**Kick-off: small ducted camera quadcopter with a magnet on a tether**

A consumer brand wants an indoor and outdoor camera drone that can also fetch small steel things: keys off a roof, a pocket tool out of a ditch. We make it under contract, 300,000 a year. It sells in the middle of the market, so cost matters, but not above flight quality.

**Needs**
- Carried in a small bag: bare aircraft within 205 x 235 x 75 mm. With lamp and tether fitting on, no more than 140 mm tall, loose cord and magnet aside.
- Ready to fly without a load: 550 g at most.
- Picks up and carries a 150 g steel tool, hung at least 140 mm below the aircraft. The cord may jerk with 60 N as it comes taut.
- Hovers 21 minutes on a charge without load or accessories.
- Camera tilts from 90 degrees up to 95 degrees down, at 100 degrees a second, with a picture free of rotor shake.
- Every propeller is guarded round its rim. The aircraft should fly on after bumping a wall and survive a 1 m drop.
- The user swaps the battery by hand and can't fit it wrongly.
- Dry weather, 0 to 40 °C, some dust.

**Must fit**
- A USB-C plug with a 12.35 x 6.5 mm grip, and a microSD card.
- The brand's own lamp, 58 x 26 x 15 mm, 22 g, with its own cell.

**Standards:** radio approval in the sales regions, and transport tests for lithium batteries.

**Maker:** a contract manufacturer with its own tool room, machining, presses, plastics and rubber moulding, casting, painting and electronics assembly. Suppliers of forgings, extrusions, springs, motors, optics and cells are close by.

# The design

## What the load does to four rotors

I budget 377 g for the bare aircraft and 65 g for lamp, fitting, cord and magnet: 442 g. With the tool it is 592 g, so each rotor lifts 148 g, or 1.45 N.

The other cases are the 60 N jerk, a crash on one motor, and a battery that must neither rattle nor fly out.

## Layout

| Choice | Taken | Alternative, and why it loses |
|---|---|---|
| Propellers | 76 mm | About 86 mm would just fit the size limits and save some 12 % of ideal hover power (76/86). I drew 76 mm to keep the aircraft at least 20 mm under both plan limits, but it misses the hover time. |
| Battery | Slides in from the tail, above the deck | Under the belly: it would cover the heat sink's fins and take the place where the cord must hang, near the centre. |
| Shells | Three level layers | Left and right halves: the ring throats would be undercuts. Layers pull along the rotor axes. |
| Pickup | Permanent magnet, plain cord | An electromagnet could let go in flight, but needs wires down the cord and draws on the pack. |

Rotors stand at x ±48 and y ±61.5 mm. An 80 mm throat leaves 2 mm round the tips. The rings are 4.4 mm wide at their outer parts, 13.5 mm deep at the corners and 6.5 mm along the waist. They merge into a 42 mm wide fuselage. That gives 185 x 212 x 64 mm.

## Rotor drive

| | Needed | Available |
|---|---|---|
| Torque, loaded hover | 0.015 N m at 18,400 rpm | 0.02 steady, 0.055 peak |
| Motor current | 0.015 / 0.00303 = 5 A (3,150 rpm/V) | 0.02 / 0.00303 = 6.6 A steady, 18 A in pulses |
| Pack current, all four capped | 4 x 7.5 + 1.2 for the boards = 31.2 A | Cells 2.15 Ah x 15C = 32 A; battery plug 30 A, so in bursts only; 40 A fuse |

The propeller sits straight on the motor's bell, with no reducer. At the 27,000 rpm cap thrust grows by (27/18.4)², about 2.2 times, to 3.1 N a rotor. Torque is then 0.032 N m, above the steady rating, so this is for bursts. Steadily, the motors carry a third more than the loaded weight.

Two flanged 2 x 5 x 2.3 mm bearings guide each shaft. Thrust pulls the shaft up, and a bonded collar below the lower bearing holds it.

## Arms that must not ring or snap

Each motor stands on a strut and a brace, splayed so that they resist twist. The strut is an open channel 8 mm wide that deepens from about 5 mm at the motor to 11 mm at the flank, as its bending moment grows. The motor leads lie in it. Burst thrust on the 40 mm lever gives 124 N mm, under 3 MPa. A crash rules: at 100 N I estimate 90 MPa, so the lower frame is glass-filled nylon.

## A camera that sees up, down and no vibration

The camera turns in a yoke. A direct-drive motor sits on the left and a 5 x 8 mm ball bearing on the right. Each millimetre of imbalance costs at most 0.022 x 9.81 x 0.001 = 0.0002 N m, against 0.0015 N m rated. A peg on the camera meets a step in the yoke a couple of degrees past each end of travel. Twenty fine conductors twist through the bearing's hollow pivot.

Screwed down rigidly, the yoke would pass on the rotors' 245 to 307 Hz, from bare to loaded hover. It stands instead on four soft silicone dampers, two on either side of its centre of mass. I estimate its sway at 38 Hz and its bounce at 82 Hz.

## A pack that can't go in wrongly

Four flat pouch cells give 14.76 V x 2.15 Ah = 31.7 Wh. Two coil springs push the pack back with 9.6 N each against two side buttons, which takes out the play and ejects the pack when both are pressed. Ramps centre its nose before the blades meet. Shoulders stop it 0.8 mm before the socket would hit the plug. Two deck ribs stop an upturned pack 7 mm short of the blades.

## Carrying the jerk

The knot sits on a 10 mm washer above a 6.5 mm eye, so it can't pull through even if the rubber sleeve gives way. The nylon fitting hangs on four M1.6 screws at 60/4 = 15 N each. They thread into the heat sink, which lies inside on the belly floor, so the pull presses it down on the frame. The fitting's body stays 6 mm below the fins, for air. The magnet holds 150 N on thick flat steel; the tool weighs 1.5 N, but most of the jerk passes through the magnet too, and a narrow or painted handle is held less firmly, while a tool caught near one end is peeled off. Its grip in all these cases has to be measured, and a wider, stronger magnet taken if it is under 60 N, lest the tool drop on someone.

## Heat, boards and cables

The main board lies over the belly's finned plate. The processor's 3 W passes two soft pads of 1 K/W together, a 3 K rise. The motor board lies above it and carries the battery plug. Vents in the flanks face the rotors. Motor leads are 20 AWG, taped into the struts. A hatch in the deck lets a finger reach the camera's plugs.

## Materials and processes

At 300,000 a year, plastics are moulded and sheet is stamped.

| Pieces | Material | Process and what it asks |
|---|---|---|
| Lower frame | PA6-GF30 | Moulded; 1 mm floor, drafted columns |
| Guard frame | PC-ABS | Moulded; two slides for the side windows, 2.6 mm gate lands so the rings pack out |
| Top shell, yoke, arm covers, camera front, navigation tray and lid | PC-ABS | Moulded |
| Pack halves | PC-ABS V0 | Moulded, welded ultrasonically |
| Propellers, belly fitting | PA6 | Moulded |
| Latch buttons | Acetal | Moulded |
| Range window, light guides | PC | Moulded |
| Port cover | TPE | Moulded |
| Dampers, navigation isolator, power key | Silicone | Moulded |
| Cord sleeve, knot boot | EPDM | Moulded |
| Heat sink, camera back | Aluminium A380 | Die-cast, holes machined |
| Motor base, bell cap | Aluminium 6061-T6 | Turned, milled |
| Flux ring; shaft; collar and pivot | Free-cutting steel; stainless 420; brass | Turned; shaft hardened and ground |
| Shields; sensor bracket; latch springs | Copper; aluminium 5052; stainless 301 | Stamped |
| Ejector springs | Spring steel | Coiled |
| Thermal pads, foams | Silicone, foam | Die-cut |
| Boards, antennas | FR4 | Etched; boards reflowed |

Bought: stators, magnets, bearings, tilt motor, lens module, fisheye cameras, cells, chips and sensors, patch antenna, connectors, screws, washers, pivot sleeving, lamp and its hook-and-loop pad, pot magnet, eye bolt and cord.

## Assembly and service

1. Build the motors. Fit heat sink, antennas and motors to the lower frame.
2. Add fisheye cameras, main board, port cover and motor board.
3. Button the yoke and camera onto the guard frame. Lower it and drive four short screws from below.
4. Add the navigation unit and top shell. Four long screws clamp all three layers.
5. Screw on the propellers, two screws each.
6. Slide in the pack. Add lamp, fitting, cord and magnet.

A user changes a propeller with one screwdriver. Four long screws open the roof.

## Check against the brief

| Target | Verdict |
|---|---|
| Bare size | Met as drawn: 185 x 212 x 64 mm. For 86 mm propellers the rotor axes move out by 5 mm and the throats widen by 5 mm all round: 185 + 4 x 5 = 205 mm by 212 + 4 x 5 = 232 mm. That leaves nothing in length, so it is to be checked once drawn |
| Height with lamp and fitting | Met as drawn: 122.5 mm, down to the sleeve's tip; larger cells and the cord's catch may add 17.5 mm at most |
| 550 g | Met as drawn, on budget at 442 g; a sum over the pieces comes nearer 471 g. The 79 g left must take larger propellers, rings and cells (some 35 g for the cells alone), the grilles and the catch: to be checked |
| 150 g load | Met as drawn: 0.015 N m of 0.02 steady. With 86 mm propellers and 550 + 150 = 700 g it takes 0.015 x 86/76 x 700/592 = 0.02 N m, so they need a finer pitch or stronger motors |
| 140 mm hang | Met: about 165 mm of free cord |
| 60 N jerk | Screws and legs met for a straight pull, about 12 MPa in a leg; a slanting jerk, the fitting's floor and the magnet's grip to be tested |
| 21 min hover | Missed: 31.7 Wh / 90 W = 0.35 h only just reaches it, with the pack run flat, and at 471 - 65 = 406 g bare it takes 90 x (406/377)^1.5 = 101 W, which gives 19 min. It needs 86 mm propellers and larger cells: at 550 - 65 = 485 g bare, 90 x (485/377)^1.5 x 76/86 = 116 W asks for 41 Wh, and the grilles' loss and a reserve come on top |
| Tilt range | Met: 90 degrees up and 95 down, with the stops about 2 degrees beyond |
| Tilt speed, steady picture | To be tested |
| Guarded rims | Met: an 80 mm ring surrounds each 76 mm propeller; even its waist, 26.5 to 33 mm up, covers the tips at about 27 to 30 mm |
| Wall bump, 1 m drop | To be tested |
| Battery by hand, one way | Met: two buttons free it; upturned it stops 7 mm short of the blades, and tail first its 38.8 mm head stops at the same two ribs, 32.4 mm apart |
| USB-C and card | Met: the 7.1 mm opening leaves (7.1 - 6.5) / 2 = 0.3 mm above and below the grip, of which I allow 0.2 mm for board, socket and frame being out of line; a 6.7 mm opening would leave only 0.1 mm. Its 28.4 mm width takes grip and card side by side: 12.35 + 11 = 23.35 mm |
| Lamp | Met: its 58 x 26 mm sit on the flat roof, about 114 x 32 mm |
| 0 to 40 °C, dust | To be tested; the vents are open |
| Radio, battery transport | To be tested |
| Cost | Not costed |

Weak spots, all of them still open:
- **No release.** Full thrust is about 12 N. If the magnet grips fixed steel, the aircraft can't free itself, and falls once the pack is empty. The belly fitting needs a catch that drops the cord at the pilot's command, holds the 60 N jerk and still opens under full thrust; it costs an actuator and its wires.
- **Slack cord.** The propellers are some 80 mm from the sleeve's end, so any cord of the length asked for can reach them if it is thrown up. The pilot must descend gently, but that won't do over people: grilles above and below each rotor must keep a loop of cord out, at some cost in weight and hover time, the upper ones screwed on so that a propeller can still be changed. The model below has none of the changes asked for here yet, and all of them hold up its release.
- **Navigation housing.** I estimate that it nods at 290 Hz, within the rotors' range. The gyro's filters therefore follow each rotor's speed, as its controller reports it, and cut it out; whether that is enough is to be tested in flight. Before that, a second pair of screw posts nearer the housing's front must lift the nod above the rotors' range, which ends at 450 Hz (27,000 rpm).
- **Moist nylon blades.** Their tips may move about 1 mm, half the gap to the ring. How much of the other half the rings' warp and the arms' flex take has to be worked out before release; if they use it up, the blades must be made of a stiffer, drier plastic, as the length limit leaves no room for wider throats.

design.py (build123d, millimetres) builds the pieces and their assembly, and ends with product, the parts list, where each made piece names the folder of its shop programs. Its other words: bodies: what moves as one, the first standing still; joins: how the copies of a body hold; joints: a tree, each at 0 in the pose drawn; after: joints that move first; holds_by: the pair that keeps a setting, or hand, or load; stops: copies that meet at the end of a range; springs: their two ends; cables: drawn only; order: each copy with the way it comes from, and how far; show: about six seconds of the product at work; stands: false if it is held, hung or bolted down; comes_out: pulls right out; slack: loose by nature, but captive; carries: the load of its use; yearly: how many are made in a year; spec: the ratings, loads, sizes and flows of such a product; drives: what moves each axis; tools: tool points with their payload; balances: it walks, flies, swims or balances; harnesses: wires and cables with their ends, holds and runs, cut to length. Part 1 of 3:

FILE: design.py
"""Ducted camera quadcopter with a lamp on its back and a magnet on a tether."""
import functools
import math

from build123d import *


# Heights count from the tips of the belly fins; x is forward, y to the aircraft's left.
HOVER = 246
WALL, SHELL_WALL, DRAFT, PLAY = 1.0, 1.15, 0.6, 0.1
DECK_R, CORNER_R, ROOT_R = 0.7, 0.6, 0.4  # inside corners: on the deck, of other walls, of ribs
SHUT_OFF = 3  # lean of the edges along which steel shuts on steel
CUT, SIDE, FRONT = Mode.SUBTRACT, Plane.XZ, Plane.YZ
BOTH = (1, -1)

# Rotors: front left, front right, rear right, rear left
ROTOR_X, ROTOR_Y = 48, 61.5
CORNERS = [(1, 1), (1, -1), (-1, -1), (-1, 1)]
ROTORS = ["front left rotor", "front right rotor", "rear right rotor", "rear left rotor"]

# Fuselage
HALF_W, TAIL_X, NOSE_X, EDGE_R, TAIL_R = 21, -74, 90, 4.5, 3
BELLY_Z, STRUT_Z, RIM_Z, DECK_Z, SEAM_Z, ROOF_Z = 2, 12, 25, 30, 45, 64
FLOOR_Z, DECK_TOP = BELLY_Z + WALL, DECK_Z + WALL
ROOF_LINE = [(49, ROOF_Z, 40), (86, 53.5, 9)]  # x, z, radius
ROOF_DRAFT, TAIL_LEAN = 1.5, 7
# z, tail, nose, half width
GUARD_HULL = [(RIM_Z, TAIL_X, 85.5, 21.05), (DECK_Z, -74.1, 87, 21.15), (SEAM_Z, -73.9, NOSE_X, HALF_W)]
GUARD_UPPER_ROOM = [(DECK_TOP, -80, 86, 19.85), (SEAM_Z + 1, -80, 89.1, 20)]
GUARD_LOWER_ROOM = [(RIM_Z - 1, -73, 84.3, 20), (DECK_Z, -72.9, 84.2, 19.9)]
TUB_HULL = [(BELLY_Z, -58, 62, 16.5), (STRUT_Z, -74.15, 78, 21.18), GUARD_HULL[0]]  # the tail's slope
TUB_ROOM = [(FLOOR_Z, -57.7, 61.7, 16.3), (12.6, -73, 77, 19.95), (RIM_Z + 1, -73.15, 84.9, 20.08)]
BILGE = [(0, 0), (0.04, 0.3), (0.13, 0.58), (0.27, 0.8), (0.44, 0.91), (0.62, 0.955), (0.81, 0.98), (1, 1)]  # share of the height, of the width
BAY_X, BAY_ROOF_X, BAY_HALF, BAY_R, CHEEK_POST_X = 54, 61, 14.5, 3, 80
CHEEK_WINDOW = [(48, 36.5, 1), (79.3, 36.5, 2.5), (78.7, 49.5, 2.5), (56, 53, 2.5)]  # x, z, radius
TONGUE, TONGUE_H = 0.4, 0.8
SEAM_TONGUES, RIM_TONGUES = [(-70, -65), (-29, 20), (39, 50)], [(-61, -39), (39, 61)]

# Guard rings
THROAT_R, RING_W, RING_TOP, LIP, SADDLE_Y = 40, 4.4, 33, 2.0, 40
DEEP_Z, WAIST_Z, ROOT_Z = 19.5, 26.5, 25.5
GATE = 2.6  # 0.6 of the ring's width, so that the ring is packed before its gate freezes
# Round a left ring, from its outer end over the outside to the flank: angle, width, foot, rise of the shoulder
RING_OUTSIDE = [(0, RING_W, DEEP_Z, 2), (81, RING_W, DEEP_Z, 2), (92, RING_W, 21.5, 2), (100, RING_W, WAIST_Z, 2),
                (138, RING_W, WAIST_Z, 2), (150, 5.4, WAIST_Z, 2), (158, 8, WAIST_Z, 3), (164, 11.5, WAIST_Z, 3),
                (175, 15, WAIST_Z, 4), (195, 19, 26, 4.5), (218, 26, ROOT_Z, 4.5), (225, 24, ROOT_Z, 5)]
FRONT_RING = [(238, 18, ROOT_Z, 9), (255, 10, ROOT_Z, 6), (270, 7, ROOT_Z, 2), (285, 8.5, ROOT_Z, 2),
              (300, 12, ROOT_Z, 2), (307, 11.5, ROOT_Z, 2), (316, 7.5, 24, 2), (326, 5, 20.5, 2),
              (338, RING_W, DEEP_Z, 2), (360, RING_W, DEEP_Z, 2)]
REAR_RING = [(241, 17, ROOT_Z, 8), (255, 10, ROOT_Z, 6), (270, 7, ROOT_Z, 4), (290, 7, ROOT_Z, 4),
             (298, 5.8, ROOT_Z, 4), (310, 4.8, 23.5, 3), (325, RING_W, 21.5, 2), (360, RING_W, DEEP_Z, 2)]
WEB_POCKET = [(-66.3, 21.4), (76.5, 21.4), (78.5, 31), (20, 76), (9, 81), (0, 73.6), (-9, 81), (-20, 76), (-66, 33), (-71.3, 25)]
WEB_CEILING = [(20, 35.6, 0), (26, 33, 10), (34, 31.8, 10), (83, 31.8, 0)]  # y, z, radius

# Body screws
SCREW_D, PILOT_D, CLEAR_D, BOSS_D, WELL_D, WELL_FLOOR = 1.6, 1.25, 1.9, 3.8, 3.6, 1.2
LUG_Y, LONG_X, SHORT_X, LUG_TOP = 17.5, 34, 66, 35
LONG_SCREWS = [(x * LONG_X, y * LUG_Y) for x, y in CORNERS]
SHORT_SCREWS = [(x * SHORT_X, y * LUG_Y) for x, y in CORNERS]

# Struts and motor seats
STRUT_ANGLE, STRUT_W, STRUT_FOOT, BRACE_ANGLE, BRACE_W = 32, 8, 6.7, -22, 2.8  # the brace ends on a screw column, the strut between a frame rib and another column
STRUT_ROOT_Z, BRACE_ROOT_Z, BRACE_FOOT, ARM_FILLET, CHANNEL_W, FRAME_RIB_X = 18, 17.5, 8.4, 4, 4.8, (17.2, 19)
BOX_CORE, BOX_CORE_AT, BOX_CORE_Z = (2.2, 3), (30, 17.8), 5  # between the two columns behind each strut
SEAT_D, SEAT_FOOT, MOTOR_Z, SEAT_GRIP = 20, 5, 8, 1.3
M2_CLEAR, M2_HEAD = 2.2, 4.4  # for ISO 7045 M2

# Motor, from the underside of its base
MOTOR_PCD, LOBE_R, LOBE_ANGLE, BASE_T, BASE_WAIST = 12, 2.1, 60, 3, 4.6
SHOULDER_D, TUBE_D, STATOR_Z, TUBE_TOP, RECESS_D, RECESS_H = 7.6, 6.6, 5, 12, 6.5, 2.4
STATOR_D, STATOR_H, SLOTS, POLES = 15, 7.2, 12, 14
SHAFT_D = 2
SHAFT_Z, SHAFT_L, SHAFT_STEP = 0.2, 19, 12.6
PRESS, BEARING_FIT, BOND, LEAD_IN = 0.02, 0.005, 0.04, 0.2  # tight, tight, loose for glue; chamfer
JOURNAL_D, END_PLAY = SHAFT_D - 0.008, 0.03  # the shaft slides through both inner rings; the collar is bonded against a feeler
MOTOR_BEARING = (SHAFT_D, 5, 2.3)  # F682ZZ
BEARING_FLANGE = (6.1, 0.6)
SHIM_T, COLLAR_D, COLLAR_H = 0.1, 4, 1.4
BELL_D, BELL_BORE, BELL_Z, CAP_Z, BELL_TOP = 19, 17.6, 4.6, 14, 16.6
CAP_SPIGOT, CAP_BORE, CAP_HUB_D, CAP_NOSE_D, CAP_BAR, VENT_R, VENT_CORNER = 1, 15.6, 4.6, 2.9, 5, 7.4, 1.6
CAP_H, CAP_NOSE = BELL_TOP - CAP_Z, CAP_Z - TUBE_TOP - BEARING_FLANGE[1]

# Propeller
PROP_D, PROP_PITCH, HUB_D, HUB_H, HUB_GRIP, PROP_SCREW_R = 76, 81, 14.4, 7.2, 5.6, 4
ROOT_FILLET, TRAILING_EDGE, CAMBER, HUB_CORES, HUB_CORE_D = 1.2, 0.4, 0.05, (1.8, 3), 2.4
# radius, chord in plan, share of the full pitch, greatest thickness, sweep, height
# The sections stand on one level, so that the centrifugal pull doesn't bend the root.
BLADE = [(5, 6.2, 0.1, 2.5, 0, 3.2), (9.5, 7.5, 0.33, 2.0, 0, 3.3), (14.5, 9.5, 0.72, 1.5, 0, 3.6), (20, 11, 0.96, 1.2, -0.2, 3.8),
         (26, 11.5, 1, 1.05, -0.9, 3.7), (32, 10, 1, 0.95, -1.8, 3.8), (38.5, 5.5, 1, 0.8, -3.6, 4)]

# Boards and heat sink
MAIN_Z, MAIN_T, MAIN_HALF_L, MAIN_HALF_W, PORT_HALF, PORT_EDGE = 7.6, 1.0, 51.5, 14, 14.2, 19.4
MAIN_SCREWS = [(x, y * 11) for x in (-33.5, 37.5) for y in BOTH]
ESC_Z, ESC_T, ESC_HALF_L, ESC_HALF_W = 19, 1.0, 30, 19.4
ESC_SCREWS = [(x * 27, y * 16.9) for x, y in CORNERS]
THIN_BOARD = 0.8
SINK_X, SINK_HALF, SINK_T, SINK_LAP = (-39, 40.5), 12.6, 1.5, 3
SINK_SCREWS = [(2, y * 13.6) for y in BOTH]
FITTING_SCREWS = [(x, y * 11.9) for x in (-25, 29) for y in BOTH]
FIN_X, FIN_T, FIN_PITCH, FINS = (-33.5, 35), 1.35, 3, 6
SHIELD, RADIO_SHIELD, RADIO_X, SHIELD_H, SHIELD_T = (44, 21), (16, 22), 26.5, 2.6, 0.2
CHIP, CHIP_H, CHIP_PAD_T, SINK_PAD_T = 14, 1.4, 1.25, 0.7  # the pads are squeezed to 1 and 0.5
RANGE_X, RANGE_WINDOW, STATUS_X = -45, (7, 14), 44
FEET = [(x, y * 10.5) for x in (-55, 46) for y in BOTH]
PORT_Z = (6.7, 13.8)  # takes a USB-C plug's 12.35 x 6.5 grip beside a microSD card
PORT_TAIL_Z, PORT_STRAP, PORT_TEE = 16, (2, 1.2, 9), (7, 1.8)  # the cover's strap hangs in the middle vent
VENT_Z = {-1: 15, 1: 19}  # lower edge on the right and, above the port, on the left
AERIAL, AERIAL_X, AERIAL_Y, AERIAL_Z = (20, 8), 50, 19.97, 19
FISHEYE_X, FISHEYE_Y, FISHEYE_TILT, FISHEYE_D = -65, 7, 32, 6
BRACKET_Z, BRACKET_T, BRACKET_BEND_X, BRACKET_FOOT, BRACKET_LEG, BRACKET_HALF, BRACKET_EYE = 4.6, 0.8, -58.7, 7, 10.5, 13.7, 5.4
PLUG_X, PLUG_HALF, PLUG_TOP, BLADES, BLADE_PITCH = (20.5, 25.5), 7.5, 44, 6, 2.4
MOTOR_PADS, MOTOR_PAD_PITCH = (20.7, 17.3), 2.7
LINK_X, PLUG_ROW_X, PLUG_ROW_Y, FISHEYE_PLUG_X = -37.5, 43, 5.4, -45.5
AERIAL_PLUGS = [(47.5, 10.7), (47.5, -10.7), (-39.5, -10.7), (-39.5, 10.7)]
NAV_PLUG, CAMERA_PLUG, COAX_SOCKET_H = 6.7, 5.5, 1.25
# Pins of the plugs, from 1
PHASES = ["U", "V", "W"]
LINK_PINS = ["VLINK", "VLINK", "GND", "GND", "THR1", "THR2", "THR3", "THR4", "SMBD", "SMBC"]
CAMERA_PAIRS = [f"CAM_{lane}{pole}" for lane in ("D0", "D1", "CLK", "D2", "D3") for pole in "PN"]  # four MIPI lanes of 1.5 Gbit/s
CAMERA_PINS = ["+3V3", "+3V3", "GND", "GND", *CAMERA_PAIRS, "GND", "CAM_MCLK", "GND", "CAM_RESET", "CAM_SDA", "CAM_SCL"]
TILT_PINS = ["TILT_U", "TILT_V", "TILT_W", "+3V3", "GND", "HALL_A", "HALL_B"]
NAV_PINS = ["+3V3", "GND", "NAV_TX", "NAV_RX", "SDA", "SCL"]
FISHEYE_PINS = [["+3V3", "GND", *(f"EYE{k}_{line}" for line in ("CLKP", "CLKN", "DP", "DN", "SDA", "SCL"))] for k in (1, 2)]
KEY_PINS = ["+3V3", "VSS", "BUS_D", "BUS_C", "KEY", "TS2"]
BLADE_PINS = ["GND", "GND", "SMBD", "SMBC", "VBAT", "VBAT"]

# Camera and tilt unit
TILT_X, TILT_Z, TILT_RANGE = 70, 43.5, (-95, 90)
CAMERA_HALF_W, CAMERA_HALF_H, CAMERA_R = 11.5, 12, 5
CAMERA_BACK, CAMERA_SPLIT, CAMERA_FACE, HOOD_X, HOOD_D, LENS_D = -8.5, -4.5, 10.5, 16, 16.4, 14
IMAGE_BOARD_X, IMAGE_BOARD, TRUNNION_Y = 1.5, (17.4, 20.8), 9.1
CAMERA_SCREWS = [(s * 6, -s * 8) for s in BOTH]  # y, z
STOP_R, STOP_D, STOP_X, STOP_Y = 5.5, 2, -1.4, 11.8
ARM_X, ARM_HALF_H, ARM_R = (-19.2, 7.5), 7, 3.5
ARM_IN, ARM_FLOOR, ARM_OUT, COVER_Y = 12.5, 13.7, 17.8, 20.2
COVER_PAD = (-14.5, 6.8, -5.2, 4.8)
TILT_BEARING, TILT_BEARING_Y, PIVOT_BORE, PIVOT_FLANGE = (5, 8, 2.5), 13.2, 3.8, (5.8, 0.4)  # MR85ZZ
LINER = (3.4, 4)
TILT_SHAFT_D, TILT_FLAT, TILT_TAB_Y = 3, 1.1, 15.6
TILT_SCREWS = [(-9, s * 3.4) for s in BOTH]  # x, z
RAIL_IN, RAIL_Z, RAIL_T = 12.8, -7.2, 1.2  # under each arm, from damper to damper
DAMPER_X, DAMPER_NECK, DAMPER_HEAD, DAMPER_TAIL = (47, 81), 2.6, 3.5, (1.3, 4.2)  # either side of the unit's centre of mass
DAMPER_FLANGE, DAMPER_WAIST = (4.2, 0.6), 2.2  # 30 Shore A
DAMPERS = [(x, y * (RAIL_IN + ARM_OUT) / 2) for x in DAMPER_X for y in BOTH]
HATCH, CABLE_GRIP = (35, 51, -12, 12), {1: 2.2, -1: 1.7}  # a finger reaches the main board's plugs through the deck

# Navigation unit
NAV_X, NAV_Z, NAV_HALF, NAV_BOARD, NAV_DEPTH, NAV_LID_H, NAV_EAR_T = 35, 54.5, 14, 24, 7, 4, 1.2
NAV_EARS = [(-9.5, s * 17) for s in BOTH]
ISOLATOR_H, ISOLATOR_SQUEEZE, BAROMETER = 3.2, 0.35, (-6.5, 7)
ISOLATOR_RIM, ISOLATOR_STRETCH, ISOLATOR_WEB = 0.5, 0.1, 1  # 30 Shore A
ISOLATOR_POST, ISOLATOR_REACH, NAV_LUG = 1.6, 18.5, 3.6  # the posts stand on the diagonals

# Battery, about the middle of its height
PACK_Z, PACK_HALF_H, PACK_NOSE, PACK_HALF, HEAD_X, HEAD_HALF, PACK_DRAFT = 46.9, 15.7, 19.5, 15, -38, 19.4, 1
BUTTON_X, BUTTON, BUTTON_R, BUTTON_Y = -53, (19, 11), 3, 21.1
FLANGE_Y, LATCH_TRAVEL, CATCH_PLAY = (17.3, 18.28), 1.7, 0.05
LEAF_T, LEAF_W, LEAF_ANGLE, LEAF_R, LEAF_FOOT, LEAF_CROWN, LEAF_PRELOAD = 0.15, 10, 12, 2, 1.2, 1, 7  # 3.3 N at rest, 7.7 N pressed
CELL_X, CELL = -66.5, (76, 27.4, 6.6)  # they lie flat, under 3 mm of room to swell
CELL_ZS = [WALL - PACK_HALF_H + (k + 0.5) * CELL[2] for k in range(4)]
TAB_Y, TAB, TAB_SLOT = 10.5, (3.6, 0.3), (4.4, 0.8)
BMS_X, KEY_BOARD_X, PACK_BOARD = 12, -69.6, (27, 29.2)
KEY_Y, KEY_D, CHARGE_LIGHTS = 5.3, 6, [-0.9 - 2.6 * k for k in range(4)]
KEY_FACE, KEY_PLUNGER = 2, 0.4  # outward and inward from the inside of the pack's wall; 40 Shore A
SOCKET_HALF, SOCKET_H, SOCKET_FUNNEL, CELL_FOAM_T = 7.4, 11, 0.5, 4  # the foam is squeezed to 3
GUIDE_X, GUIDE_T, GUIDE_H = (-12, 2, 10), 1.25, 8  # ramp from, ramp to, end
PACK_PLAY, PACK_STOP_Y, KEY_RIB_X, KEY_RIB_Y, KEY_RIB_TOP = 0.15, PACK_HALF + 0.5, -50, (16.2, 17.4), 35.5
EJECTOR_Y, EJECTOR_Z, EJECTOR_PEG = 11.4, 35, 4.5
EJECTOR_D, EJECTOR_WIRE, EJECTOR_COILS, EJECTOR_L, EJECTOR_FREE = 5, 0.6, 14, 12.5, 21.5  # 9.6 N each, 4.8 N as the blades let go

# Lamp, tether and load
LAMP_X, LAMP_HALF, LAMP_H, LAMP_PAD_T, LAMP_LENS = (-71, -18), 13, 15, 2, 5
FITTING = [(-18.7, -6), (-21, -11), (-19, -24), (-5, -27.5), (6, -27.5), (10, -32), (24, -23), (25, -13), (19.9, -6)]  # x, z
FITTING_HALF, FITTING_WALL = 14, 1.6
FITTING_EAR_Z, FITTING_LEG_Y = -1.5, 9.5  # four legs hold it 6 mm clear of the fins
FITTING_RIBS = [(end, (-6, -14)) for end in ((-13, -7), (3, -7), (-6, -26))]
CORD_D, CORD_X, CORD_Z, CORD_EYE, SLEEVE_L, SLEEVE_NECK = 3, 1, -27.5, 6.5, 14, 5
KNOT_WASHER, KNOT_SEAT = (5.3, 10, 1), FITTING_WALL + 1.6  # ISO 7089 M5, wider than the eye
MAGNET_X, MAGNET_D, MAGNET_H, BOOT_H = 27, 25, 8, 17
TOOL, TOOL_GRIP, TOOL_TAIL, TOOL_ANGLE, TOOL_NICK = (104, 32, 15), 36, -35, -43, (13, 27)


# ---------------------------------------------------------------- features

def rounded_outline(corners):
    """A face through corners (x, y, radius)."""
    with BuildSketch() as outline:
        Polygon(*[c[:2] for c in corners], align=None)
        for x, y, r in corners:
            if r > 0:
                fillet(outline.vertices().sort_by_distance((x, y, 0))[0], r)
    face = outline.sketch.face()
    return face if face.normal_at().Z > 0 else -face


def oblong(x0, x1, y0, y1, r=0, r1=None):
    """A rectangle with corners r at x0 and r1 at x1."""
    r1 = r if r1 is None else r1
    return rounded_outline([(x0, y0, r), (x1, y0, r1), (x1, y1, r1), (x0, y1, r)])


def pad(x0, x1, y0, y1, z0, z1, r=0, draft=DRAFT, mode=Mode.ADD, plane=Plane.XY):
    """A block or pocket that has its sizes at z0 and narrows toward z1."""
    (x0, x1), (y0, y1) = sorted((x0, x1)), sorted((y0, y1))
    if draft < 0:
        e = abs(z1 - z0) * math.tan(math.radians(-draft))
        return pad(x0 - e, x1 + e, y0 - e, y1 + e, z1, z0, r and r + e, -draft, mode, plane)
    face = plane.offset(z0) * oblong(x0, x1, y0, y1, r)
    return extrude(face if z1 > z0 else -face, abs(z1 - z0), taper=draft, mode=mode)


def boss(places, d, z0, z1, draft=DRAFT, mode=Mode.ADD, plane=Plane.XY):
    """Round bosses, d across at z0, that narrow toward z1."""
    high, way = abs(z1 - z0), plane.z_dir * math.copysign(1, z1 - z0)
    with BuildPart() as rounds:
        with Locations(*[Plane(plane.from_local_coords((x, y, z0)), z_dir=way) for x, y in places]):
            standing = (Align.CENTER, Align.CENTER, Align.MIN)
            if draft:
                Cone(d / 2, d / 2 - high * math.tan(math.radians(draft)), high, align=standing)
            else:
                Cylinder(d / 2, high, align=standing)
    return rounds.part if mode == Mode.PRIVATE else add(rounds.part, mode=mode)


def bore(places, d, z0, z1, draft=0, plane=Plane.XY):
    """Holes, d across at z0, that widen toward z1."""
    boss(places, d, z0, z1, -draft, CUT, plane)


def lugs(places, d, z0, z1, mode=CUT):
    """Bosses that run into the nearer flank, d across at their free end z0."""
    for x, y in places:
        pad(x - d / 2, x + d / 2, y - math.copysign(d / 2, y), math.copysign(HALF_W + d, y), z0, z1, d / 2 - 0.1, -DRAFT, mode)


def creases(shape):
    """The edges at which two faces meet at an angle."""
    sides = {}
    for face in shape.faces():
        for edge in face.edges():
            sides.setdefault(edge, []).append(face.normal_at(edge @ 0.5))
    return ShapeList(edge for edge, normals in sides.items() if normals[0].get_angle(normals[-1]) > 15)


def reaching(edges, z0, z1):
    """The edges that have an end between two heights."""
    return edges.filter_by(lambda edge: any(z0 - 0.01 < end.Z < z1 + 0.01 for end in edge.vertices()))


def turned(profile, mode=Mode.ADD):
    """A profile (radius, z) revolved about z."""
    with BuildSketch(SIDE) as half:
        Polygon(*profile, align=None)
    return revolve(half.sketch, Axis.Z, mode=mode)


def hull(rows, wall=0, mode=Mode.ADD, ruled=True):
    """The fuselage through rows (z, tail, nose, half width)."""
    return loft([Pos(0, 0, z) * oblong(x0, x1, -half, half, TAIL_R - wall, EDGE_R - wall) for z, x0, x1, half in rows], ruled=ruled, mode=mode)


def camera_bay(z, grow=0, mode=CUT):
    """The notch that the camera looks through; with grow, the walls round it. Both are drafted from z."""
    for s in BOTH:
        pad(BAY_X - grow, NOSE_X + 10, -BAY_HALF - grow, BAY_HALF + grow, z, z + s * 18, BAY_R + grow, DRAFT if grow else -DRAFT, mode)


def tongues(spans, z, play=0):
    """The inner half of both flanks, standing above a seam; with play, the rebate that takes it."""
    for x0, x1 in spans:
        for s in BOTH:
            inside = HALF_W - WALL + 0.08
            pad(x0 - 3 * play, x1 + 3 * play, s * (inside - 5 * play), s * (inside + TONGUE + play), z - 0.3, z + TONGUE_H + play, draft=0, mode=CUT if play else Mode.ADD)


def cheek_window(side, reach=3, mode=CUT):
    return extrude(SIDE.offset(-side * (HALF_W - 2)) * rounded_outline(CHEEK_WINDOW), 2 + reach, dir=(0, side, 0), mode=mode)


def button_window(side, play, z=PACK_Z, y=HALF_W - 2, mode=CUT):
    """The button bears on the rear edge of the flank's window, and on the front edge of the pack's (z = 0)."""
    long, high = BUTTON[0] / 2 + play, BUTTON[1] / 2 + play
    x = BUTTON_X + (play - CATCH_PLAY) * (1 if z else -1)
    return pad(x - long, x + long, z - high, z + high, -side * y, -side * (y + 5), BUTTON_R + play, 0, mode, SIDE)


def damper_holes(places, entry, far):
    bore(places, DAMPER_NECK, entry, far)
    bore(places, DAMPER_NECK, entry + math.copysign(0.3, far - entry), entry, 45)


# ---------------------------------------------------------------- airframe

@functools.cache
def canopy(inset=0):
    """The roof and upper flanks, inset from the skin."""
    low = SEAM_Z - 8
    nose = NOSE_X + (NOSE_X - ROOF_LINE[1][0]) * (SEAM_Z - low) / (ROOF_LINE[1][1] - SEAM_Z)
    with BuildPart() as body:
        with BuildSketch(SIDE):
            add(rounded_outline([(TAIL_X - 10, low, 0), (nose, low, 0), *ROOF_LINE[::-1], (TAIL_X - 10, ROOF_Z, 0)]))
            if inset:
                offset(amount=-inset)
        extrude(amount=HALF_W + 2, both=True)
        half = HALF_W - inset + 9 * math.tan(math.radians(ROOF_DRAFT))
        pad(-120, 120, -half, half, SEAM_Z - 9, ROOF_Z + 2, draft=ROOF_DRAFT, mode=Mode.INTERSECT)
        shoulders = [e for e in body.edges() if abs(e.center().Y) > 10 and e.center().Z > low + 2 and e.center().X > TAIL_X]
        fillet(shoulders, EDGE_R - inset)
    return body.part


def roof_opening(grow=0, mode=CUT):
    return pad(BAY_ROOF_X - grow, NOSE_X + 10, -BAY_HALF - 0.15 - grow, BAY_HALF + 0.15 + grow, SEAM_Z - 1, ROOF_Z + 1, 4, -DRAFT, mode)


def cheek_posts(wall):
    """The camera bay's front, with so much of both side walls; their rear edges lean."""
    with BuildPart() as block:
        pad(CHEEK_POST_X - 2, NOSE_X + 10, -BAY_HALF - wall, BAY_HALF + wall, SEAM_Z - 1, ROOF_Z, draft=-DRAFT)
        split(bisect_by=Plane((CHEEK_POST_X, 0, SEAM_Z), z_dir=Vector(1, 0, 0).rotate(Axis.Y, -SHUT_OFF)))
    return block.part


TAIL_FACE = Plane((TAIL_X + 0.7, 0, SEAM_Z), z_dir=Vector(1, 0, 0).rotate(Axis.Y, TAIL_LEAN))


def make_top_shell():
    with BuildPart() as shell:
        add(canopy())
        split(bisect_by=Plane.XY.offset(SEAM_Z))
        split(bisect_by=TAIL_FACE)
        with BuildPart(mode=CUT):
            add(canopy(SHELL_WALL))
            lugs(LONG_SCREWS, BOSS_D + 0.4, SEAM_Z - 1, ROOF_Z)
            add(cheek_posts(SHELL_WALL), mode=CUT)
        roof_opening()
        boss(LONG_SCREWS, BOSS_D, LUG_TOP, SEAM_Z, -DRAFT)
        bore(LONG_SCREWS, PILOT_D, LUG_TOP + 5.4, LUG_TOP)
        for s in BOTH:
            cheek_window(s)
            button_window(s, 0.3)
        tongues(SEAM_TONGUES, SEAM_Z, PLAY)
    return shell.part


def eased(rows, at):
    """The row at a place between the given ones, on curves that never overshoot."""
    rates = [[(v - u) / (b[0] - a[0]) for u, v in zip(a, b)] for a, b in zip(rows, rows[1:])]
    slopes = [rates[0], *([2 * p * q / (p + q) if p * q > 0 else 0 for p, q in zip(a, b)] for a, b in zip(rates, rates[1:])), rates[-1]]
    k = max(i for i, row in enumerate(rows[:-1]) if row[0] <= at)
    h = rows[k + 1][0] - rows[k][0]
    t = (at - rows[k][0]) / h
    return [(1 + 2 * t) * (1 - t) ** 2 * a + t * (1 - t) ** 2 * h * p + t * t * (3 - 2 * t) * b + t * t * (t - 1) * h * q
            for a, b, p, q in zip(rows[k], rows[k + 1], slopes[k], slopes[k + 1])]


def ring_section(angle, width, foot, rise):
    """A radial cut through a guard ring: bell mouth, crown, outer flank, foot and diffuser."""
    out = Vector(1, 0, 0).rotate(Axis.Z, angle)

    def at(r, z):
        return Vector(ROTOR_X, ROTOR_Y, z) + out * (THROAT_R + r)

    def crown(r):
        return at(r, RING_TOP + rise * (max(SADDLE_Y - at(r, 0).Y, 0) / (SADDLE_Y - HALF_W)) ** 3)

    top = [crown(LIP + (width - 2 * LIP) * k / 5) for k in range(6)]
    inward, outward = (top[0] - top[1]).normalized(), (top[5] - top[4]).normalized()
    heel = width - RING_W + 1.5
    return Wire([
        Edge.make_bezier(at(0, DECK_Z), at(0.08, (DECK_Z + top[0].Z) / 2), top[0] + inward, top[0]),
        Edge.make_spline(top, parameters=list(range(6))),
        Edge.make_bezier(top[5], top[5] + outward, at(width - 0.05, DECK_Z + 0.8 * (top[5].Z - DECK_Z)), at(width, DECK_Z)),
        Edge.make_bezier(at(width, DECK_Z), at(width - 0.06, DECK_Z - max(2, 0.36 * (DECK_Z - foot))), at(heel + 1, foot), at(heel, foot)),
        Edge.make_line(at(heel, foot), at(0.9, foot)),
        Edge.make_bezier(at(0.9, foot), at(0.25, foot), at(0.15, (foot + DECK_Z) / 2), at(0, DECK_Z))])


def ring(root):
    """A ring: revolved where its section is even, lofted through the waist and along the flank."""
    with BuildPart() as quarter:
        revolve(Face(ring_section(*RING_OUTSIDE[0])), Axis((ROTOR_X, ROTOR_Y, 0), (0, 0, 1)), RING_OUTSIDE[1][0])
        for rows, first in ((RING_OUTSIDE, 1), (RING_OUTSIDE[-1:] + root, 0)):
            add(Solid.make_loft([ring_section(*eased(rows, angle)) for angle in range(rows[first][0], rows[-1][0] + 1, 3)]))
        pad(0, 120, HALF_W - WALL / 2, 120, 0, ROOF_Z, draft=0, mode=Mode.INTERSECT)
        end = ROTOR_Y + THROAT_R + RING_W  # the land on which the gate is cut off
        pad(ROTOR_X - GATE / 2, ROTOR_X + GATE / 2, end - 1, end + 0.02, DECK_Z - GATE / 2, DECK_Z + GATE / 2, draft=0)
    return quarter.part


@functools.cache
def ring_pair():
    """Both left rings and the web between them, cored out from below."""
    with BuildPart() as pair:
        add(ring(FRONT_RING))
        add(ring(REAR_RING).mirror(FRONT))
        with BuildPart(mode=CUT) as cores:
            with BuildSketch(Plane.XY.offset(22)) as pockets:
                Polygon(*WEB_POCKET, align=None)
                with Locations((ROTOR_X, ROTOR_Y), (-ROTOR_X, ROTOR_Y)):
                    Circle(THROAT_R + 1.7, mode=CUT)
                fillet(pockets.vertices(), 0.8)
            haunch, web, cheek = pockets.sketch.faces().sort_by(Axis.X)
            extrude(web, 15, taper=DRAFT)
            extrude([haunch, cheek], 9.5, taper=DRAFT)
            ceiling = rounded_outline([(WEB_CEILING[0][0], 20, 0), (WEB_CEILING[-1][0], 20, 0), *WEB_CEILING[::-1]])
            extrude(FRONT * ceiling, NOSE_X, both=True, mode=Mode.INTERSECT)
            fillet(creases(cores.part).filter_by_position(Axis.Z, DECK_Z, SEAM_Z), CORNER_R)
    return pair.part


def pack_guides():
    """Ramps that centre the pack's nose before it meets the blades, taken out of the room above the deck."""
    (start, knee, end), root, face = GUIDE_X, HALF_W - WALL / 2, PACK_HALF + PLAY
    ramp = [(start, root, 0), (knee, face, 3), (end, face, 1.5), (end, root, 0)]
    for s in BOTH:
        extrude(Pos(0, 0, DECK_TOP - 0.2) * rounded_outline([(x, s * y, r) for x, y, r in ramp[::s]]), GUIDE_H, taper=DRAFT, mode=CUT)


def guide_pockets():
    """They core each guide out to a rib."""
    (_, knee, end), flank, back = GUIDE_X, GUARD_UPPER_ROOM[0][3] - 0.05, PACK_HALF + PLAY + GUIDE_T
    corners = [(knee - 9, flank), (knee + GUIDE_T / 5, back), (end - GUIDE_T, back), (end - GUIDE_T, flank)]
    with BuildPart() as pockets:
        extrude(Pos(0, 0, DECK_TOP + GUIDE_H) * -rounded_outline([(x, y, 1) for x, y in corners]), GUIDE_H, taper=DRAFT)
        fillet(pockets.edges().group_by(Axis.Z)[0], DECK_R)
        mirror(about=SIDE)
    return pockets.part


def pack_stops():
    """The pack's shoulders stop on two posts, 0.8 before its socket would meet the plug."""
    for s in BOTH:
        pad(HEAD_X + PACK_PLAY, -LONG_X - BOSS_D / 2 - 0.3, s * PACK_STOP_Y, s * HALF_W, SEAM_Z - 0.5, DECK_Z + 0.5, draft=-DRAFT, mode=CUT)


def deck_ribs():
    """The ribs behind the stops run in rebates of the pack's lower half; an upturned pack stops on them, 7 mm short of the blades.
    The blocks and ribs ahead take the ejector springs."""
    r, foot = EJECTOR_D / 2 + 0.2, DECK_Z + 0.5
    with BuildPart() as ribs:
        pad(KEY_RIB_X - 2, HATCH[0], -HEAD_HALF + 1, HEAD_HALF - 1, foot, DECK_TOP, draft=0)
        for s in BOTH:
            pad(KEY_RIB_X, HEAD_X + 1, s * KEY_RIB_Y[0], s * KEY_RIB_Y[1], KEY_RIB_TOP, foot, draft=-DRAFT)
            pad(PLUG_X[1] + 0.8, EJECTOR_SEAT_X + 1.7, s * (EJECTOR_Y - r - 1.3), s * (EJECTOR_Y + r + 1.3), foot, EJECTOR_TOP)
            pad(PLUG_X[0], EJECTOR_SEAT_X, s * (EJECTOR_Y + r), s * (EJECTOR_Y + r + 1.3), foot, EJECTOR_TOP)
        deck = ribs.faces().filter_by(Plane.XY).filter_by_position(Axis.Z, DECK_TOP - 0.1, DECK_TOP + 0.1)[0]
        fillet([edge for root in deck.inner_wires() for edge in root.edges()], ROOT_R)
    return ribs.part


EJECTOR_SEAT_X, EJECTOR_TOP = PACK_NOSE + EJECTOR_L, EJECTOR_Z + EJECTOR_D / 2 + 0.3


def under_peg(side, mode=CUT):
    """A window in the deck, through which the core forms the underside of a spring's peg."""
    y, half = side * EJECTOR_Y, EJECTOR_D / 2 + 0.3
    return pad(EJECTOR_SEAT_X - EJECTOR_PEG - 0.3, EJECTOR_SEAT_X + 0.1, y - half, y + half, EJECTOR_Z, DECK_Z - 0.1, 0, -SHUT_OFF, mode)


def ejector_seats():
    r, x = EJECTOR_D / 2 + 0.2, EJECTOR_SEAT_X
    for s in BOTH:
        pad(PLUG_X[1] + 0.9, x + 1.6, s * (EJECTOR_Y + r + 0.5), s * (LUG_Y - 1.3), DECK_Z + 0.5, LUG_TOP)
        pad(PLUG_X[1], x, s * (EJECTOR_Y - r), s * (EJECTOR_Y + r), DECK_TOP, EJECTOR_TOP + 1, draft=-DRAFT, mode=CUT)
        under_peg(s)
        boss([(s * EJECTOR_Y, EJECTOR_Z)], EJECTOR_D - 2 * EJECTOR_WIRE + 0.08, x + 0.5, x - 2, 0, plane=FRONT)
        boss([(s * EJECTOR_Y, EJECTOR_Z)], EJECTOR_D - 2 * EJECTOR_WIRE + 0.08, x - 2, x - EJECTOR_PEG, 15, plane=FRONT)


def make_guard_frame():
    posts = [(NAV_X + x, y) for x, y in NAV_EARS]
    with BuildPart() as frame:
        hull(GUARD_HULL)
        with BuildPart(mode=CUT) as rooms:
            hull(GUARD_UPPER_ROOM, WALL)
            hull(GUARD_LOWER_ROOM, WALL)
            camera_bay(DECK_Z, 1.25)
            pack_stops()
            pack_guides()
            lugs(posts, BOSS_D + 0.4, SEAM_Z - 1, DECK_Z + 0.5)
            lugs(LONG_SCREWS + SHORT_SCREWS, BOSS_D + 0.4, RIM_Z - 1, DECK_Z + 0.5)
            fillet(reaching(creases(rooms.part), DECK_Z, DECK_TOP).filter_by_position(Axis.X, TAIL_X, NOSE_X), DECK_R)
            lugs(LONG_SCREWS, BOSS_D + 0.4, LUG_TOP, DECK_Z + 0.5)
            for s in BOTH:  # each stop is tied to the lug ahead of it
                pad(HEAD_X + 1, -LONG_X, s * (PACK_STOP_Y + 0.1), s * HALF_W, LUG_TOP, DECK_Z + 0.5, draft=-DRAFT, mode=CUT)
            add(guide_pockets())
        camera_bay(DECK_Z)
        pad(BAY_X - 3, DAMPER_X[1] + 3.8, -LUG_Y, LUG_Y, RING_TOP, SEAM_Z + 1, draft=-DRAFT, mode=CUT)  # room for the yoke
        for x, y in DAMPERS[2:]:  # ledges for the front dampers, open above and below
            pad(x - 3.2, x + 3.2, y - 2, y + 2, DECK_TOP, RING_TOP + 1, draft=-DRAFT, mode=CUT)
            pad(x - 2.3, x + 2.3, y - 2, y + 2, DECK_Z, RIM_Z - 1, draft=-DRAFT, mode=CUT)
            pad(x - 3, x + 3, y - 2.7, y + 2.7, DECK_Z, DECK_TOP, 1.5, 0)
        add(deck_ribs())
        ejector_seats()
        boss(posts, BOSS_D, NAV_Z - NAV_EAR_T, SEAM_Z - 1, -DRAFT)
        bore(posts, PILOT_D, NAV_Z - 6.5, NAV_Z)
        for end in (RIM_Z, LUG_TOP):
            bore(LONG_SCREWS, CLEAR_D, DECK_Z, end, DRAFT)
        bore(SHORT_SCREWS, PILOT_D, DECK_Z, RIM_Z)
        damper_holes(DAMPERS, DECK_TOP, DECK_Z)
        pad(*HATCH, DECK_Z, DECK_TOP, 3, 0, CUT)
        pad(PLUG_X[0] - 0.2, PLUG_X[1] + 0.2, -PLUG_HALF - 0.2, PLUG_HALF + 0.2, DECK_Z, DECK_TOP, 0.5, 0, CUT)
        pad(BMS_X + 2.6, PLUG_X[0] + 1, BLADE_YS[0] - 0.7, BLADE_YS[-1] + 0.7, DECK_Z, DECK_TOP, 0.5, 0, CUT)  # the blades pass here
        tongues(SEAM_TONGUES, SEAM_Z)
        for s in BOTH:
            cheek_window(s)
            button_window(s, 0.3)
        add([ring_pair(), ring_pair().mirror(SIDE)])
        tongues(RIM_TONGUES, RIM_Z, PLAY)
    return frame.part


def strut_plane(corner, angle=STRUT_ANGLE):
    """On a rotor's axis, with x along a strut toward the fuselage."""
    sx, sy = corner
    a = math.radians(angle)
    return Plane((sx * ROTOR_X, sy * ROTOR_Y, 0), x_dir=(-sx * math.sin(a), -sy * math.cos(a), 0), z_dir=(0, 0, 1))


def strut_length(y, angle=STRUT_ANGLE):
    return (ROTOR_Y - y) / math.cos(math.radians(angle))


MOTOR_HOLES = [tuple(Vector(MOTOR_PCD / 2, 0).rotate(Axis.Z, LOBE_ANGLE + 120 * k))[:2] for k in range(3)]


@functools.cache
def tub(share=0):
    """The belly: its skin at share 0, its room at 1."""
    floor, chine, rim = [tuple(a + share * (b - a) for a, b in zip(skin, room)) for skin, room in zip(TUB_HULL, TUB_ROOM)]
    bilge = [tuple(a + part * (b - a) for a, b, part in zip(floor, chine, (up, up, up, out))) for up, out in BILGE]
    with BuildPart() as body:
        hull(bilge, share * WALL, ruled=False)
        hull([chine, rim], share * WALL)
    return body.part


def wire_channel(corner, grow=0):
    """Along a strut, as far as the flank, which stays whole behind it."""
    half = CHANNEL_W / 2 + grow
    with BuildPart() as channel:
        pad(SEAT_D / 2 - 3, strut_length(17.5), -half, half, MOTOR_Z - grow, RIM_Z + 2, 0, -DRAFT, plane=strut_plane(corner))
        pad(TAIL_X, NOSE_X, -HALF_W - 0.9 + grow, HALF_W + 0.9 - grow, 0, RIM_Z + 3, mode=CUT)
        fillet(reaching(creases(channel.part), 0, MOTOR_Z), CORNER_R)
    return channel.part


def motor_arm(angle, wide, foot, root_z):
    """A front left beam that deepens from the motor's seat to the flank, as its bending moment grows, and is filleted into both."""
    waist, flank, seat = STRUT_Z - 0.1, HALF_W - 0.5, ROTOR_Y - SEAT_D / 2
    with BuildSketch() as plan:
        add(strut_plane(CORNERS[0], angle) * oblong(0, strut_length(flank - 3, angle), -wide / 2, wide / 2))
        add(oblong(0, NOSE_X, flank - 6, flank))
        with Locations((ROTOR_X, ROTOR_Y)):
            Circle(SEAT_D / 2 - 0.4)
        fillet(plan.vertices().filter_by(lambda v: 1 < v.X < NOSE_X - 1 and flank - 0.1 < v.Y < ROTOR_Y - 1), ARM_FILLET)
    with BuildPart() as arm:
        face = Pos(0, 0, waist) * plan.sketch.face()
        extrude(face, root_z + 3 - waist, taper=1)
        back = [(0, waist - 1, 0), (ROTOR_Y, waist - 1, 0), (ROTOR_Y, waist, 0), (seat, waist, 0), (HALF_W + 0.5, root_z, 3), (flank, root_z + 3, 0), (0, root_z + 3, 0)]
        extrude(FRONT * rounded_outline(back), NOSE_X, mode=Mode.INTERSECT)
        extrude(-face, waist - foot, taper=1.5)
        stern = [(-tail - TAIL_R + 1, z, 0) for z, tail, _, _ in TUB_HULL]  # the root ends inside the tail's slope
        extrude(SIDE.offset(0.35 - flank) * rounded_outline([(PORT_HALF + 1, BELLY_Z, 0), *stern, (PORT_HALF + 1, RIM_Z, 0)]), -ROTOR_Y, mode=Mode.INTERSECT)
    return arm.part


def port_opening(reach=3, mode=CUT):
    return pad(-PORT_HALF, PORT_HALF, *PORT_Z, -PORT_EDGE, -HALF_W - reach, 1.2, 0, mode, SIDE)


def motor_seat():
    with BuildPart() as seat:
        boss([(0, 0)], SEAT_D, STRUT_Z, SEAT_FOOT, 2)
        fillet(seat.edges().sort_by(Axis.Z)[0], 1.2)
    return seat.part


def motor_cup():
    with BuildPart() as cup:
        boss([(0, 0)], SEAT_D - 2.4, MOTOR_Z, STRUT_Z, -2)
        fillet(cup.edges().sort_by(Axis.Z)[0], CORNER_R)
    return cup.part


def box_core():
    long, wide = (v / 2 for v in BOX_CORE)
    with BuildPart() as core:
        pad(-long, long, -wide, wide, ESC_Z, BOX_CORE_Z, 0.9)
        fillet(core.edges().group_by(Axis.Z)[0], CORNER_R)
    return core.part


def make_lower_frame():
    core = box_core()
    with BuildPart() as frame:
        add(tub())
        for corner in CORNERS:
            add(strut_plane(corner) * Rot(0, 0, 180) * motor_seat())
        for arm in (motor_arm(STRUT_ANGLE, STRUT_W, STRUT_FOOT, STRUT_ROOT_Z), motor_arm(BRACE_ANGLE, BRACE_W, BRACE_FOOT, BRACE_ROOT_Z)):
            add([arm, arm.mirror(SIDE), arm.mirror(FRONT), Rot(0, 0, 180) * arm])
        boss(FEET, 4.4, BELLY_Z + 0.5, 0, 8)
        with BuildPart(mode=CUT) as room:
            add(tub(1))
            fillet(room.edges().filter_by(Plane.XY).filter_by_position(Axis.Z, BELLY_Z, ESC_Z), 2 * CORNER_R)
            pad(BAY_X - 1.15, NOSE_X, -BAY_HALF - 1.15, BAY_HALF + 1.15, RIM_Z + 1, 0, BAY_R + 1.15, -DRAFT, CUT)
            lugs(LONG_SCREWS + SHORT_SCREWS, WELL_D + 1.8, RIM_Z + 1, BELLY_Z)
            for (x, y), (esc_x, esc_y) in zip(CORNERS, ESC_SCREWS):  # behind each strut: a frame rib, and the motor board's column, boxed to the body screw's
                pad(*(x * v for v in FRAME_RIB_X), y * (MAIN_HALF_W + 0.7), y * (HALF_W + 1), ESC_Z - 1, BELLY_Z, 0.7, -DRAFT, CUT)
                pad(esc_x - x * BOSS_D / 2, x * (LONG_X + 1.5), esc_y - y * BOSS_D / 2, y * (HALF_W + 2), ESC_Z, BELLY_Z, BOSS_D / 2 - 0.1, -DRAFT, CUT)
            boss(FEET[:2], BOSS_D, BRACKET_Z, BELLY_Z, -DRAFT, CUT)
            boss(FEET[2:], 2.4, MAIN_Z, BELLY_Z, -DRAFT, CUT)  # props under the main board's plugs
            corners = reaching(creases(room.part), FLOOR_Z, STRUT_Z + 3)
            boss_tops = corners.filter_by(GeomType.CIRCLE).filter_by(lambda e: e.is_closed and e.center().Z > FLOOR_Z + 0.5)
            fillet(corners - boss_tops, CORNER_R)
            with Locations(*[(x * BOX_CORE_AT[0], y * BOX_CORE_AT[1]) for x, y in CORNERS]):
                add(core)
        camera_bay(STRUT_Z)
        for corner in CORNERS:
            seat = strut_plane(corner)
            add(seat * motor_cup(), mode=CUT)
            bore([(0, 0)], 5, SEAT_FOOT + WALL, MOTOR_Z, 2, seat)
            bore(MOTOR_HOLES, M2_CLEAR, SEAT_FOOT, MOTOR_Z, 0, seat)
            bore(MOTOR_HOLES, M2_HEAD, MOTOR_Z - SEAT_GRIP, SEAT_FOOT - 1, 1, seat)
            add(wire_channel(corner), mode=CUT)
            x, half = corner[0] * MOTOR_PADS[0], 1.5 * MOTOR_PAD_PITCH  # the leads cross the flank level with the motor board
            pad(x - half, x + half, corner[1] * (HALF_W - 2), corner[1] * (HALF_W + 3), ESC_Z + 0.3, RIM_Z + 1, draft=-1, mode=CUT)
        bore(LONG_SCREWS + SHORT_SCREWS, WELL_D, RIM_Z - WELL_FLOOR, 0, DRAFT)
        bore(LONG_SCREWS + SHORT_SCREWS, CLEAR_D, RIM_Z - 2, RIM_Z)
        bore(ESC_SCREWS, PILOT_D, ESC_Z - 7, ESC_Z)
        bore(FEET[:2], PILOT_D, 0.8, BRACKET_Z)
        bore(SINK_SCREWS + FITTING_SCREWS, CLEAR_D, BELLY_Z, FLOOR_Z)
        pad(SINK_X[0] + SINK_LAP, SINK_X[1] - SINK_LAP, SINK_LAP - SINK_HALF, SINK_HALF - SINK_LAP, BELLY_Z, FLOOR_Z, 4, 0, CUT)
        range_pane(BELLY_Z, FLOOR_Z, PLAY, RANGE_X, CUT)
        bore([(STATUS_X, 0)], 3 + 2 * PLAY, BELLY_Z, FLOOR_Z)
        bore([(FISHEYE_X + 0.3, s * FISHEYE_Y) for s in BOTH], FISHEYE_D + 0.8, BELLY_Z, STRUT_Z)
        port_opening()
        for k in range(-2, 3):  # vents that face the rotors
            for s, z in VENT_Z.items():
                sill = PORT_TAIL_Z - 0.8 if (k, s) == (0, 1) else z
                pad(5 * k - 1.2, 5 * k + 1.2, s * (HALF_W + 1), s * (HALF_W - 2), sill, RIM_Z + 1, draft=-1, mode=CUT)
        tongues(RIM_TONGUES, RIM_Z)
    return frame.part


def range_pane(z0, z1, grow=0, x=0, mode=Mode.ADD):
    long, wide = (v / 2 + grow for v in RANGE_WINDOW)
    pad(x - long, x + long, -wide, wide, z0, z1, 3 + grow, 0, mode)


def make_range_window():
    with BuildPart() as window:
        range_pane(0, -WALL)
        range_pane(0, 1.2, 1.2)
        range_pane(0.3, 1.2, -1, mode=CUT)
    return window.part


def make_status_guide():
    with BuildPart() as guide:
        boss([(0, 0)], 3, 0, -WALL, 0)
        boss([(0, 0)], 5.5, 0, 1.3, 0)
        boss([(0, 0)], 2.6, 1.3, 3.2, 3)
    return guide.part


def make_port_cover():
    """Its flap lies on z = 0; the plug and the strap with its T-head point down."""
    middle, grip = sum(PORT_Z) / 2, 2 * PLAY
    high, tail, (wide, thick, long) = PORT_Z[1] - middle, PORT_TAIL_Z - middle, PORT_STRAP
    with BuildPart() as cover:
        pad(-PORT_HALF - 0.8, PORT_HALF + 0.8, -high - 0.8, high + 4.4, 0, 1, 2, 5)
        pad(-PORT_HALF - grip, PORT_HALF + grip, -high - grip, high + grip, 0, -1.2, 1.2 + grip, 0)
        pad(1 - PORT_HALF, PORT_HALF - 1, 1 - high, high - 1, 0, -1.2, 0.5, 0, CUT)
        pad(-wide / 2, wide / 2, tail - thick / 2, tail + thick / 2, 0, -long, draft=0)
        pad(-PORT_TEE[0] / 2, PORT_TEE[0] / 2, tail - thick / 2, tail + thick / 2 + 0.4, -long, -long - PORT_TEE[1], draft=0)
    return cover.part


def make_heat_sink(machined=True):
    top = FLOOR_Z + SINK_T
    with BuildPart() as sink:
        with BuildSketch(Plane.XY.offset(FLOOR_Z)):
            add(oblong(*SINK_X, -SINK_HALF, SINK_HALF, 3))
            with Locations(*SINK_SCREWS, *FITTING_SCREWS, *MAIN_SCREWS):
                Circle(2.4)
        extrude(amount=SINK_T)
        boss(MAIN_SCREWS, 4.2, top, MAIN_Z, 4)
        boss(SINK_SCREWS + FITTING_SCREWS, 4.2, top, top + 1.8, 5)
        for k in range(FINS):
            y = (k - (FINS - 1) / 2) * FIN_PITCH
            pad(*FIN_X, y - FIN_T / 2, y + FIN_T / 2, FLOOR_Z, 0.2, 0.5, 3.5)
        plate = sink.faces().filter_by(Plane.XY).filter_by_position(Axis.Z, FLOOR_Z - 0.1, FLOOR_Z + 0.1)[0]
        fillet([edge for root in plate.inner_wires() for edge in root.edges()], 0.5)
        if machined:
            bore(MAIN_SCREWS + SINK_SCREWS + FITTING_SCREWS, SCREW_D, 0, MAIN_Z)
    return sink.part


def shield_can(long, wide):
    """A can with its lid on z = 0 and four walls bent up."""
    t = SHIELD_T
    with BuildPart() as can:
        for plane, across, along in ((SIDE, long, wide), (FRONT, wide, long)):
            a = across / 2
            channel = rounded_outline([(-a, SHIELD_H, 0), (-a, 0, 2 * t), (a, 0, 2 * t), (a, SHIELD_H, 0),
                                       (a - t, SHIELD_H, 0), (a - t, t, t), (t - a, t, t), (t - a, SHIELD_H, 0)])
            extrude(plane * channel, along / 2 - 4 * t, both=True)
    return can.part


def make_shield():
    return shield_can(*SHIELD)

def make_radio_shield():
    return shield_can(*RADIO_SHIELD)


def sheet_pad(long, wide, thick, r=1):
    with BuildPart() as piece:
        with BuildSketch():
            RectangleRounded(long, wide, r)
        extrude(amount=thick)
    return piece.part


def make_chip_pad():
    return sheet_pad(CHIP, CHIP, CHIP_PAD_T)


def make_sink_pad():
    return sheet_pad(SHIELD[0] - 14, SHIELD[1] - 3, SINK_PAD_T)


# The bracket's bend begins at its origin; this is the underside of its leg, with x back toward the bend.
BRACKET_LEG_PLACE = Pos(0, 0, 2 * BRACKET_T) * Rot(0, FISHEYE_TILT, 0) * Pos(0, 0, -2 * BRACKET_T)


def make_sensor_bracket():
    leg = Plane(BRACKET_LEG_PLACE)
    with BuildPart() as bracket:
        pad(0, BRACKET_FOOT, -BRACKET_HALF, BRACKET_HALF, 0, BRACKET_T, draft=0)
        revolve(bracket.faces().sort_by(Axis.X)[0], Axis((0, 0, 2 * BRACKET_T), (0, 1, 0)), FISHEYE_TILT)
        pad(-BRACKET_LEG, 0, -BRACKET_HALF, BRACKET_HALF, 0, BRACKET_T, draft=0, plane=leg)
        bore([(x - BRACKET_BEND_X, y) for x, y in FEET[:2]], CLEAR_D, 0, BRACKET_T)
        bore([(-BRACKET_EYE, s * FISHEYE_Y) for s in BOTH], FISHEYE_D + 0.2, 0, BRACKET_T, plane=leg)
    return bracket.part


# ---------------------------------------------------------------- rotor drive

def make_motor_base():
    with BuildPart() as base:
        with BuildSketch() as star:
            Circle(BASE_WAIST)
            with PolarLocations(MOTOR_PCD / 4, 3, LOBE_ANGLE):
                SlotCenterToCenter(MOTOR_PCD / 2, 2 * LOBE_R)
            fillet([v for v in star.vertices() if abs(math.hypot(v.X, v.Y) - BASE_WAIST) < 0.01 and abs(v.Y) > 0.01], 2)
        extrude(amount=BASE_T)
        turned([(0, BASE_T), (SHOULDER_D / 2, BASE_T), (SHOULDER_D / 2, STATOR_Z), (TUBE_D / 2, STATOR_Z),
                (TUBE_D / 2, TUBE_TOP - 0.2), (TUBE_D / 2 - 0.2, TUBE_TOP), (0, TUBE_TOP)])
        bore([(0, 0)], MOTOR_BEARING[1] - BEARING_FIT, 0, TUBE_TOP)
        chamfer(base.edges().group_by(Axis.Z)[-1].sort_by(SortBy.LENGTH)[0], LEAD_IN)
        bore([(0, 0)], RECESS_D, 0, RECESS_H)
        chamfer(base.edges().filter_by_position(Axis.Z, RECESS_H - 0.01, RECESS_H + 0.01).sort_by(SortBy.LENGTH)[0], LEAD_IN)
        bore(MOTOR_HOLES, 2, 0, BASE_T)
    return base.part


def make_stator_core():
    with BuildPart() as core:
        with BuildSketch():
            Circle(STATOR_D / 2)
            Circle(STATOR_D / 2 - 0.5, mode=CUT)
            with PolarLocations(STATOR_D / 2, SLOTS, 180 / SLOTS):
                Rectangle(2, 0.9, mode=CUT)
            with PolarLocations(5.5, SLOTS):
                Rectangle(3.4, 1)
            Circle(4.2)
            Circle(TUBE_D / 2 + 0.02, mode=CUT)
        extrude(amount=STATOR_H)
    return core.part


def make_stator_winding():
    with BuildPart() as winding:
        with Locations((0, 0, STATOR_H / 2)):
            with PolarLocations(5.7, SLOTS):
                Box(2.2, 2.3, STATOR_H + 1.6)
                Box(2.2, 1, STATOR_H, mode=CUT)
        turned([(5, -1.2), (6, -1.2), (6, -0.6), (5, -0.6)])  # links between the coils
    return winding.part


def make_magnet_set():
    outside = BELL_BORE / 2 - 0.03
    with BuildPart() as magnets:
        turned([(STATOR_D / 2 + 0.25, 0), (outside, 0), (outside, STATOR_H + 0.4), (STATOR_D / 2 + 0.25, STATOR_H + 0.4)])
        with Locations((0, 0, STATOR_H / 2)):
            with PolarLocations(outside, POLES, 5):
                Box(3, 0.7, STATOR_H, mode=CUT)
    return magnets.part


def sleeve(bore_d, outside_d, high):
    with BuildPart() as piece:
        with BuildSketch():
            Circle(outside_d / 2)
            Circle(bore_d / 2, mode=CUT)
        extrude(amount=high)
    return piece.part


def make_flux_ring():
    return sleeve(BELL_BORE, BELL_D, CAP_Z - BELL_Z)


def make_shaft_collar():
    return sleeve(SHAFT_D + BOND, COLLAR_D, COLLAR_H)


def make_motor_shaft():
    with BuildPart() as shaft:
        boss([(0, 0)], JOURNAL_D, 0, SHAFT_STEP, 0)
        boss([(0, 0)], SHAFT_D + PRESS, SHAFT_STEP, SHAFT_L, 0)
        rims = shaft.edges().sort_by(Axis.Z)
        chamfer([rims[0], rims[-1]], LEAD_IN)
    return shaft.part


def cap_vents(z0, z1):
    with BuildSketch(Plane.XY.offset(z0)) as vents:
        Circle(VENT_R)
        Rectangle(BELL_D, CAP_BAR, mode=CUT)
        fillet(vents.vertices(), VENT_CORNER)
    extrude(vents.sketch, z1 - z0, mode=CUT)


PROP_HOLES = [(s * PROP_SCREW_R, 0) for s in BOTH]


def make_bell_cap():
    spigot = (BELL_BORE + 2 * PRESS) / 2
    with BuildPart() as cap:
        turned([(SHAFT_D / 2, -CAP_NOSE), (CAP_NOSE_D / 2, -CAP_NOSE), (CAP_NOSE_D / 2, -CAP_SPIGOT), (CAP_HUB_D / 2, -CAP_SPIGOT),
                (CAP_HUB_D / 2, 0), (CAP_BORE / 2, 0), (CAP_BORE / 2, -CAP_SPIGOT),
                (spigot - 0.2, -CAP_SPIGOT), (spigot, 0.2 - CAP_SPIGOT), (spigot, 0), (BELL_D / 2, 0), (BELL_D / 2, CAP_H - 0.8),
                (BELL_D / 2 - 0.8, CAP_H), (SHAFT_D / 2 + LEAD_IN, CAP_H), (SHAFT_D / 2, CAP_H - LEAD_IN)])
        cap_vents(-CAP_NOSE, CAP_H)
        bore(PROP_HOLES, 2, 0, CAP_H)
    return cap.part


def blade_point(row, u, face=0):
    """On a blade's cambered NACA section: u runs from -1 at the trailing edge to 1 at the leading edge, face from -1 below to 1 above."""
    r, chord, share, thick, sweep, z = row
    slope, aft = share * PROP_PITCH / (2 * math.pi * r), min(max((1 - u) / 2, 0), 1)
    half = 5 * thick * (0.2969 * aft ** 0.5 - 0.126 * aft - 0.3516 * aft ** 2 + 0.2843 * aft ** 3 - 0.1036 * aft ** 4) + TRAILING_EDGE / 2 * aft ** 2
    half += max(thick - 1.5, 0) / 2 * aft ** 2  # the shank is blunt
    return Vector(r, sweep + u * chord / 2, z + slope * u * chord / 2 + CAMBER * chord * (1 - u * u) + face * half * math.hypot(1, slope))


def blade_section(row):
    turns = [math.radians(a) for a in (-180, -135, -105, -80, -55, -35, -17, 0, 17, 35, 55, 80, 105, 135, 180)]
    points = [blade_point(row, math.cos(t), math.copysign(1, t)) for t in turns]
    return Wire([Edge.make_spline(points, parameters=[math.sin(t / 2) for t in turns]), Edge.make_line(points[-1], points[0])])
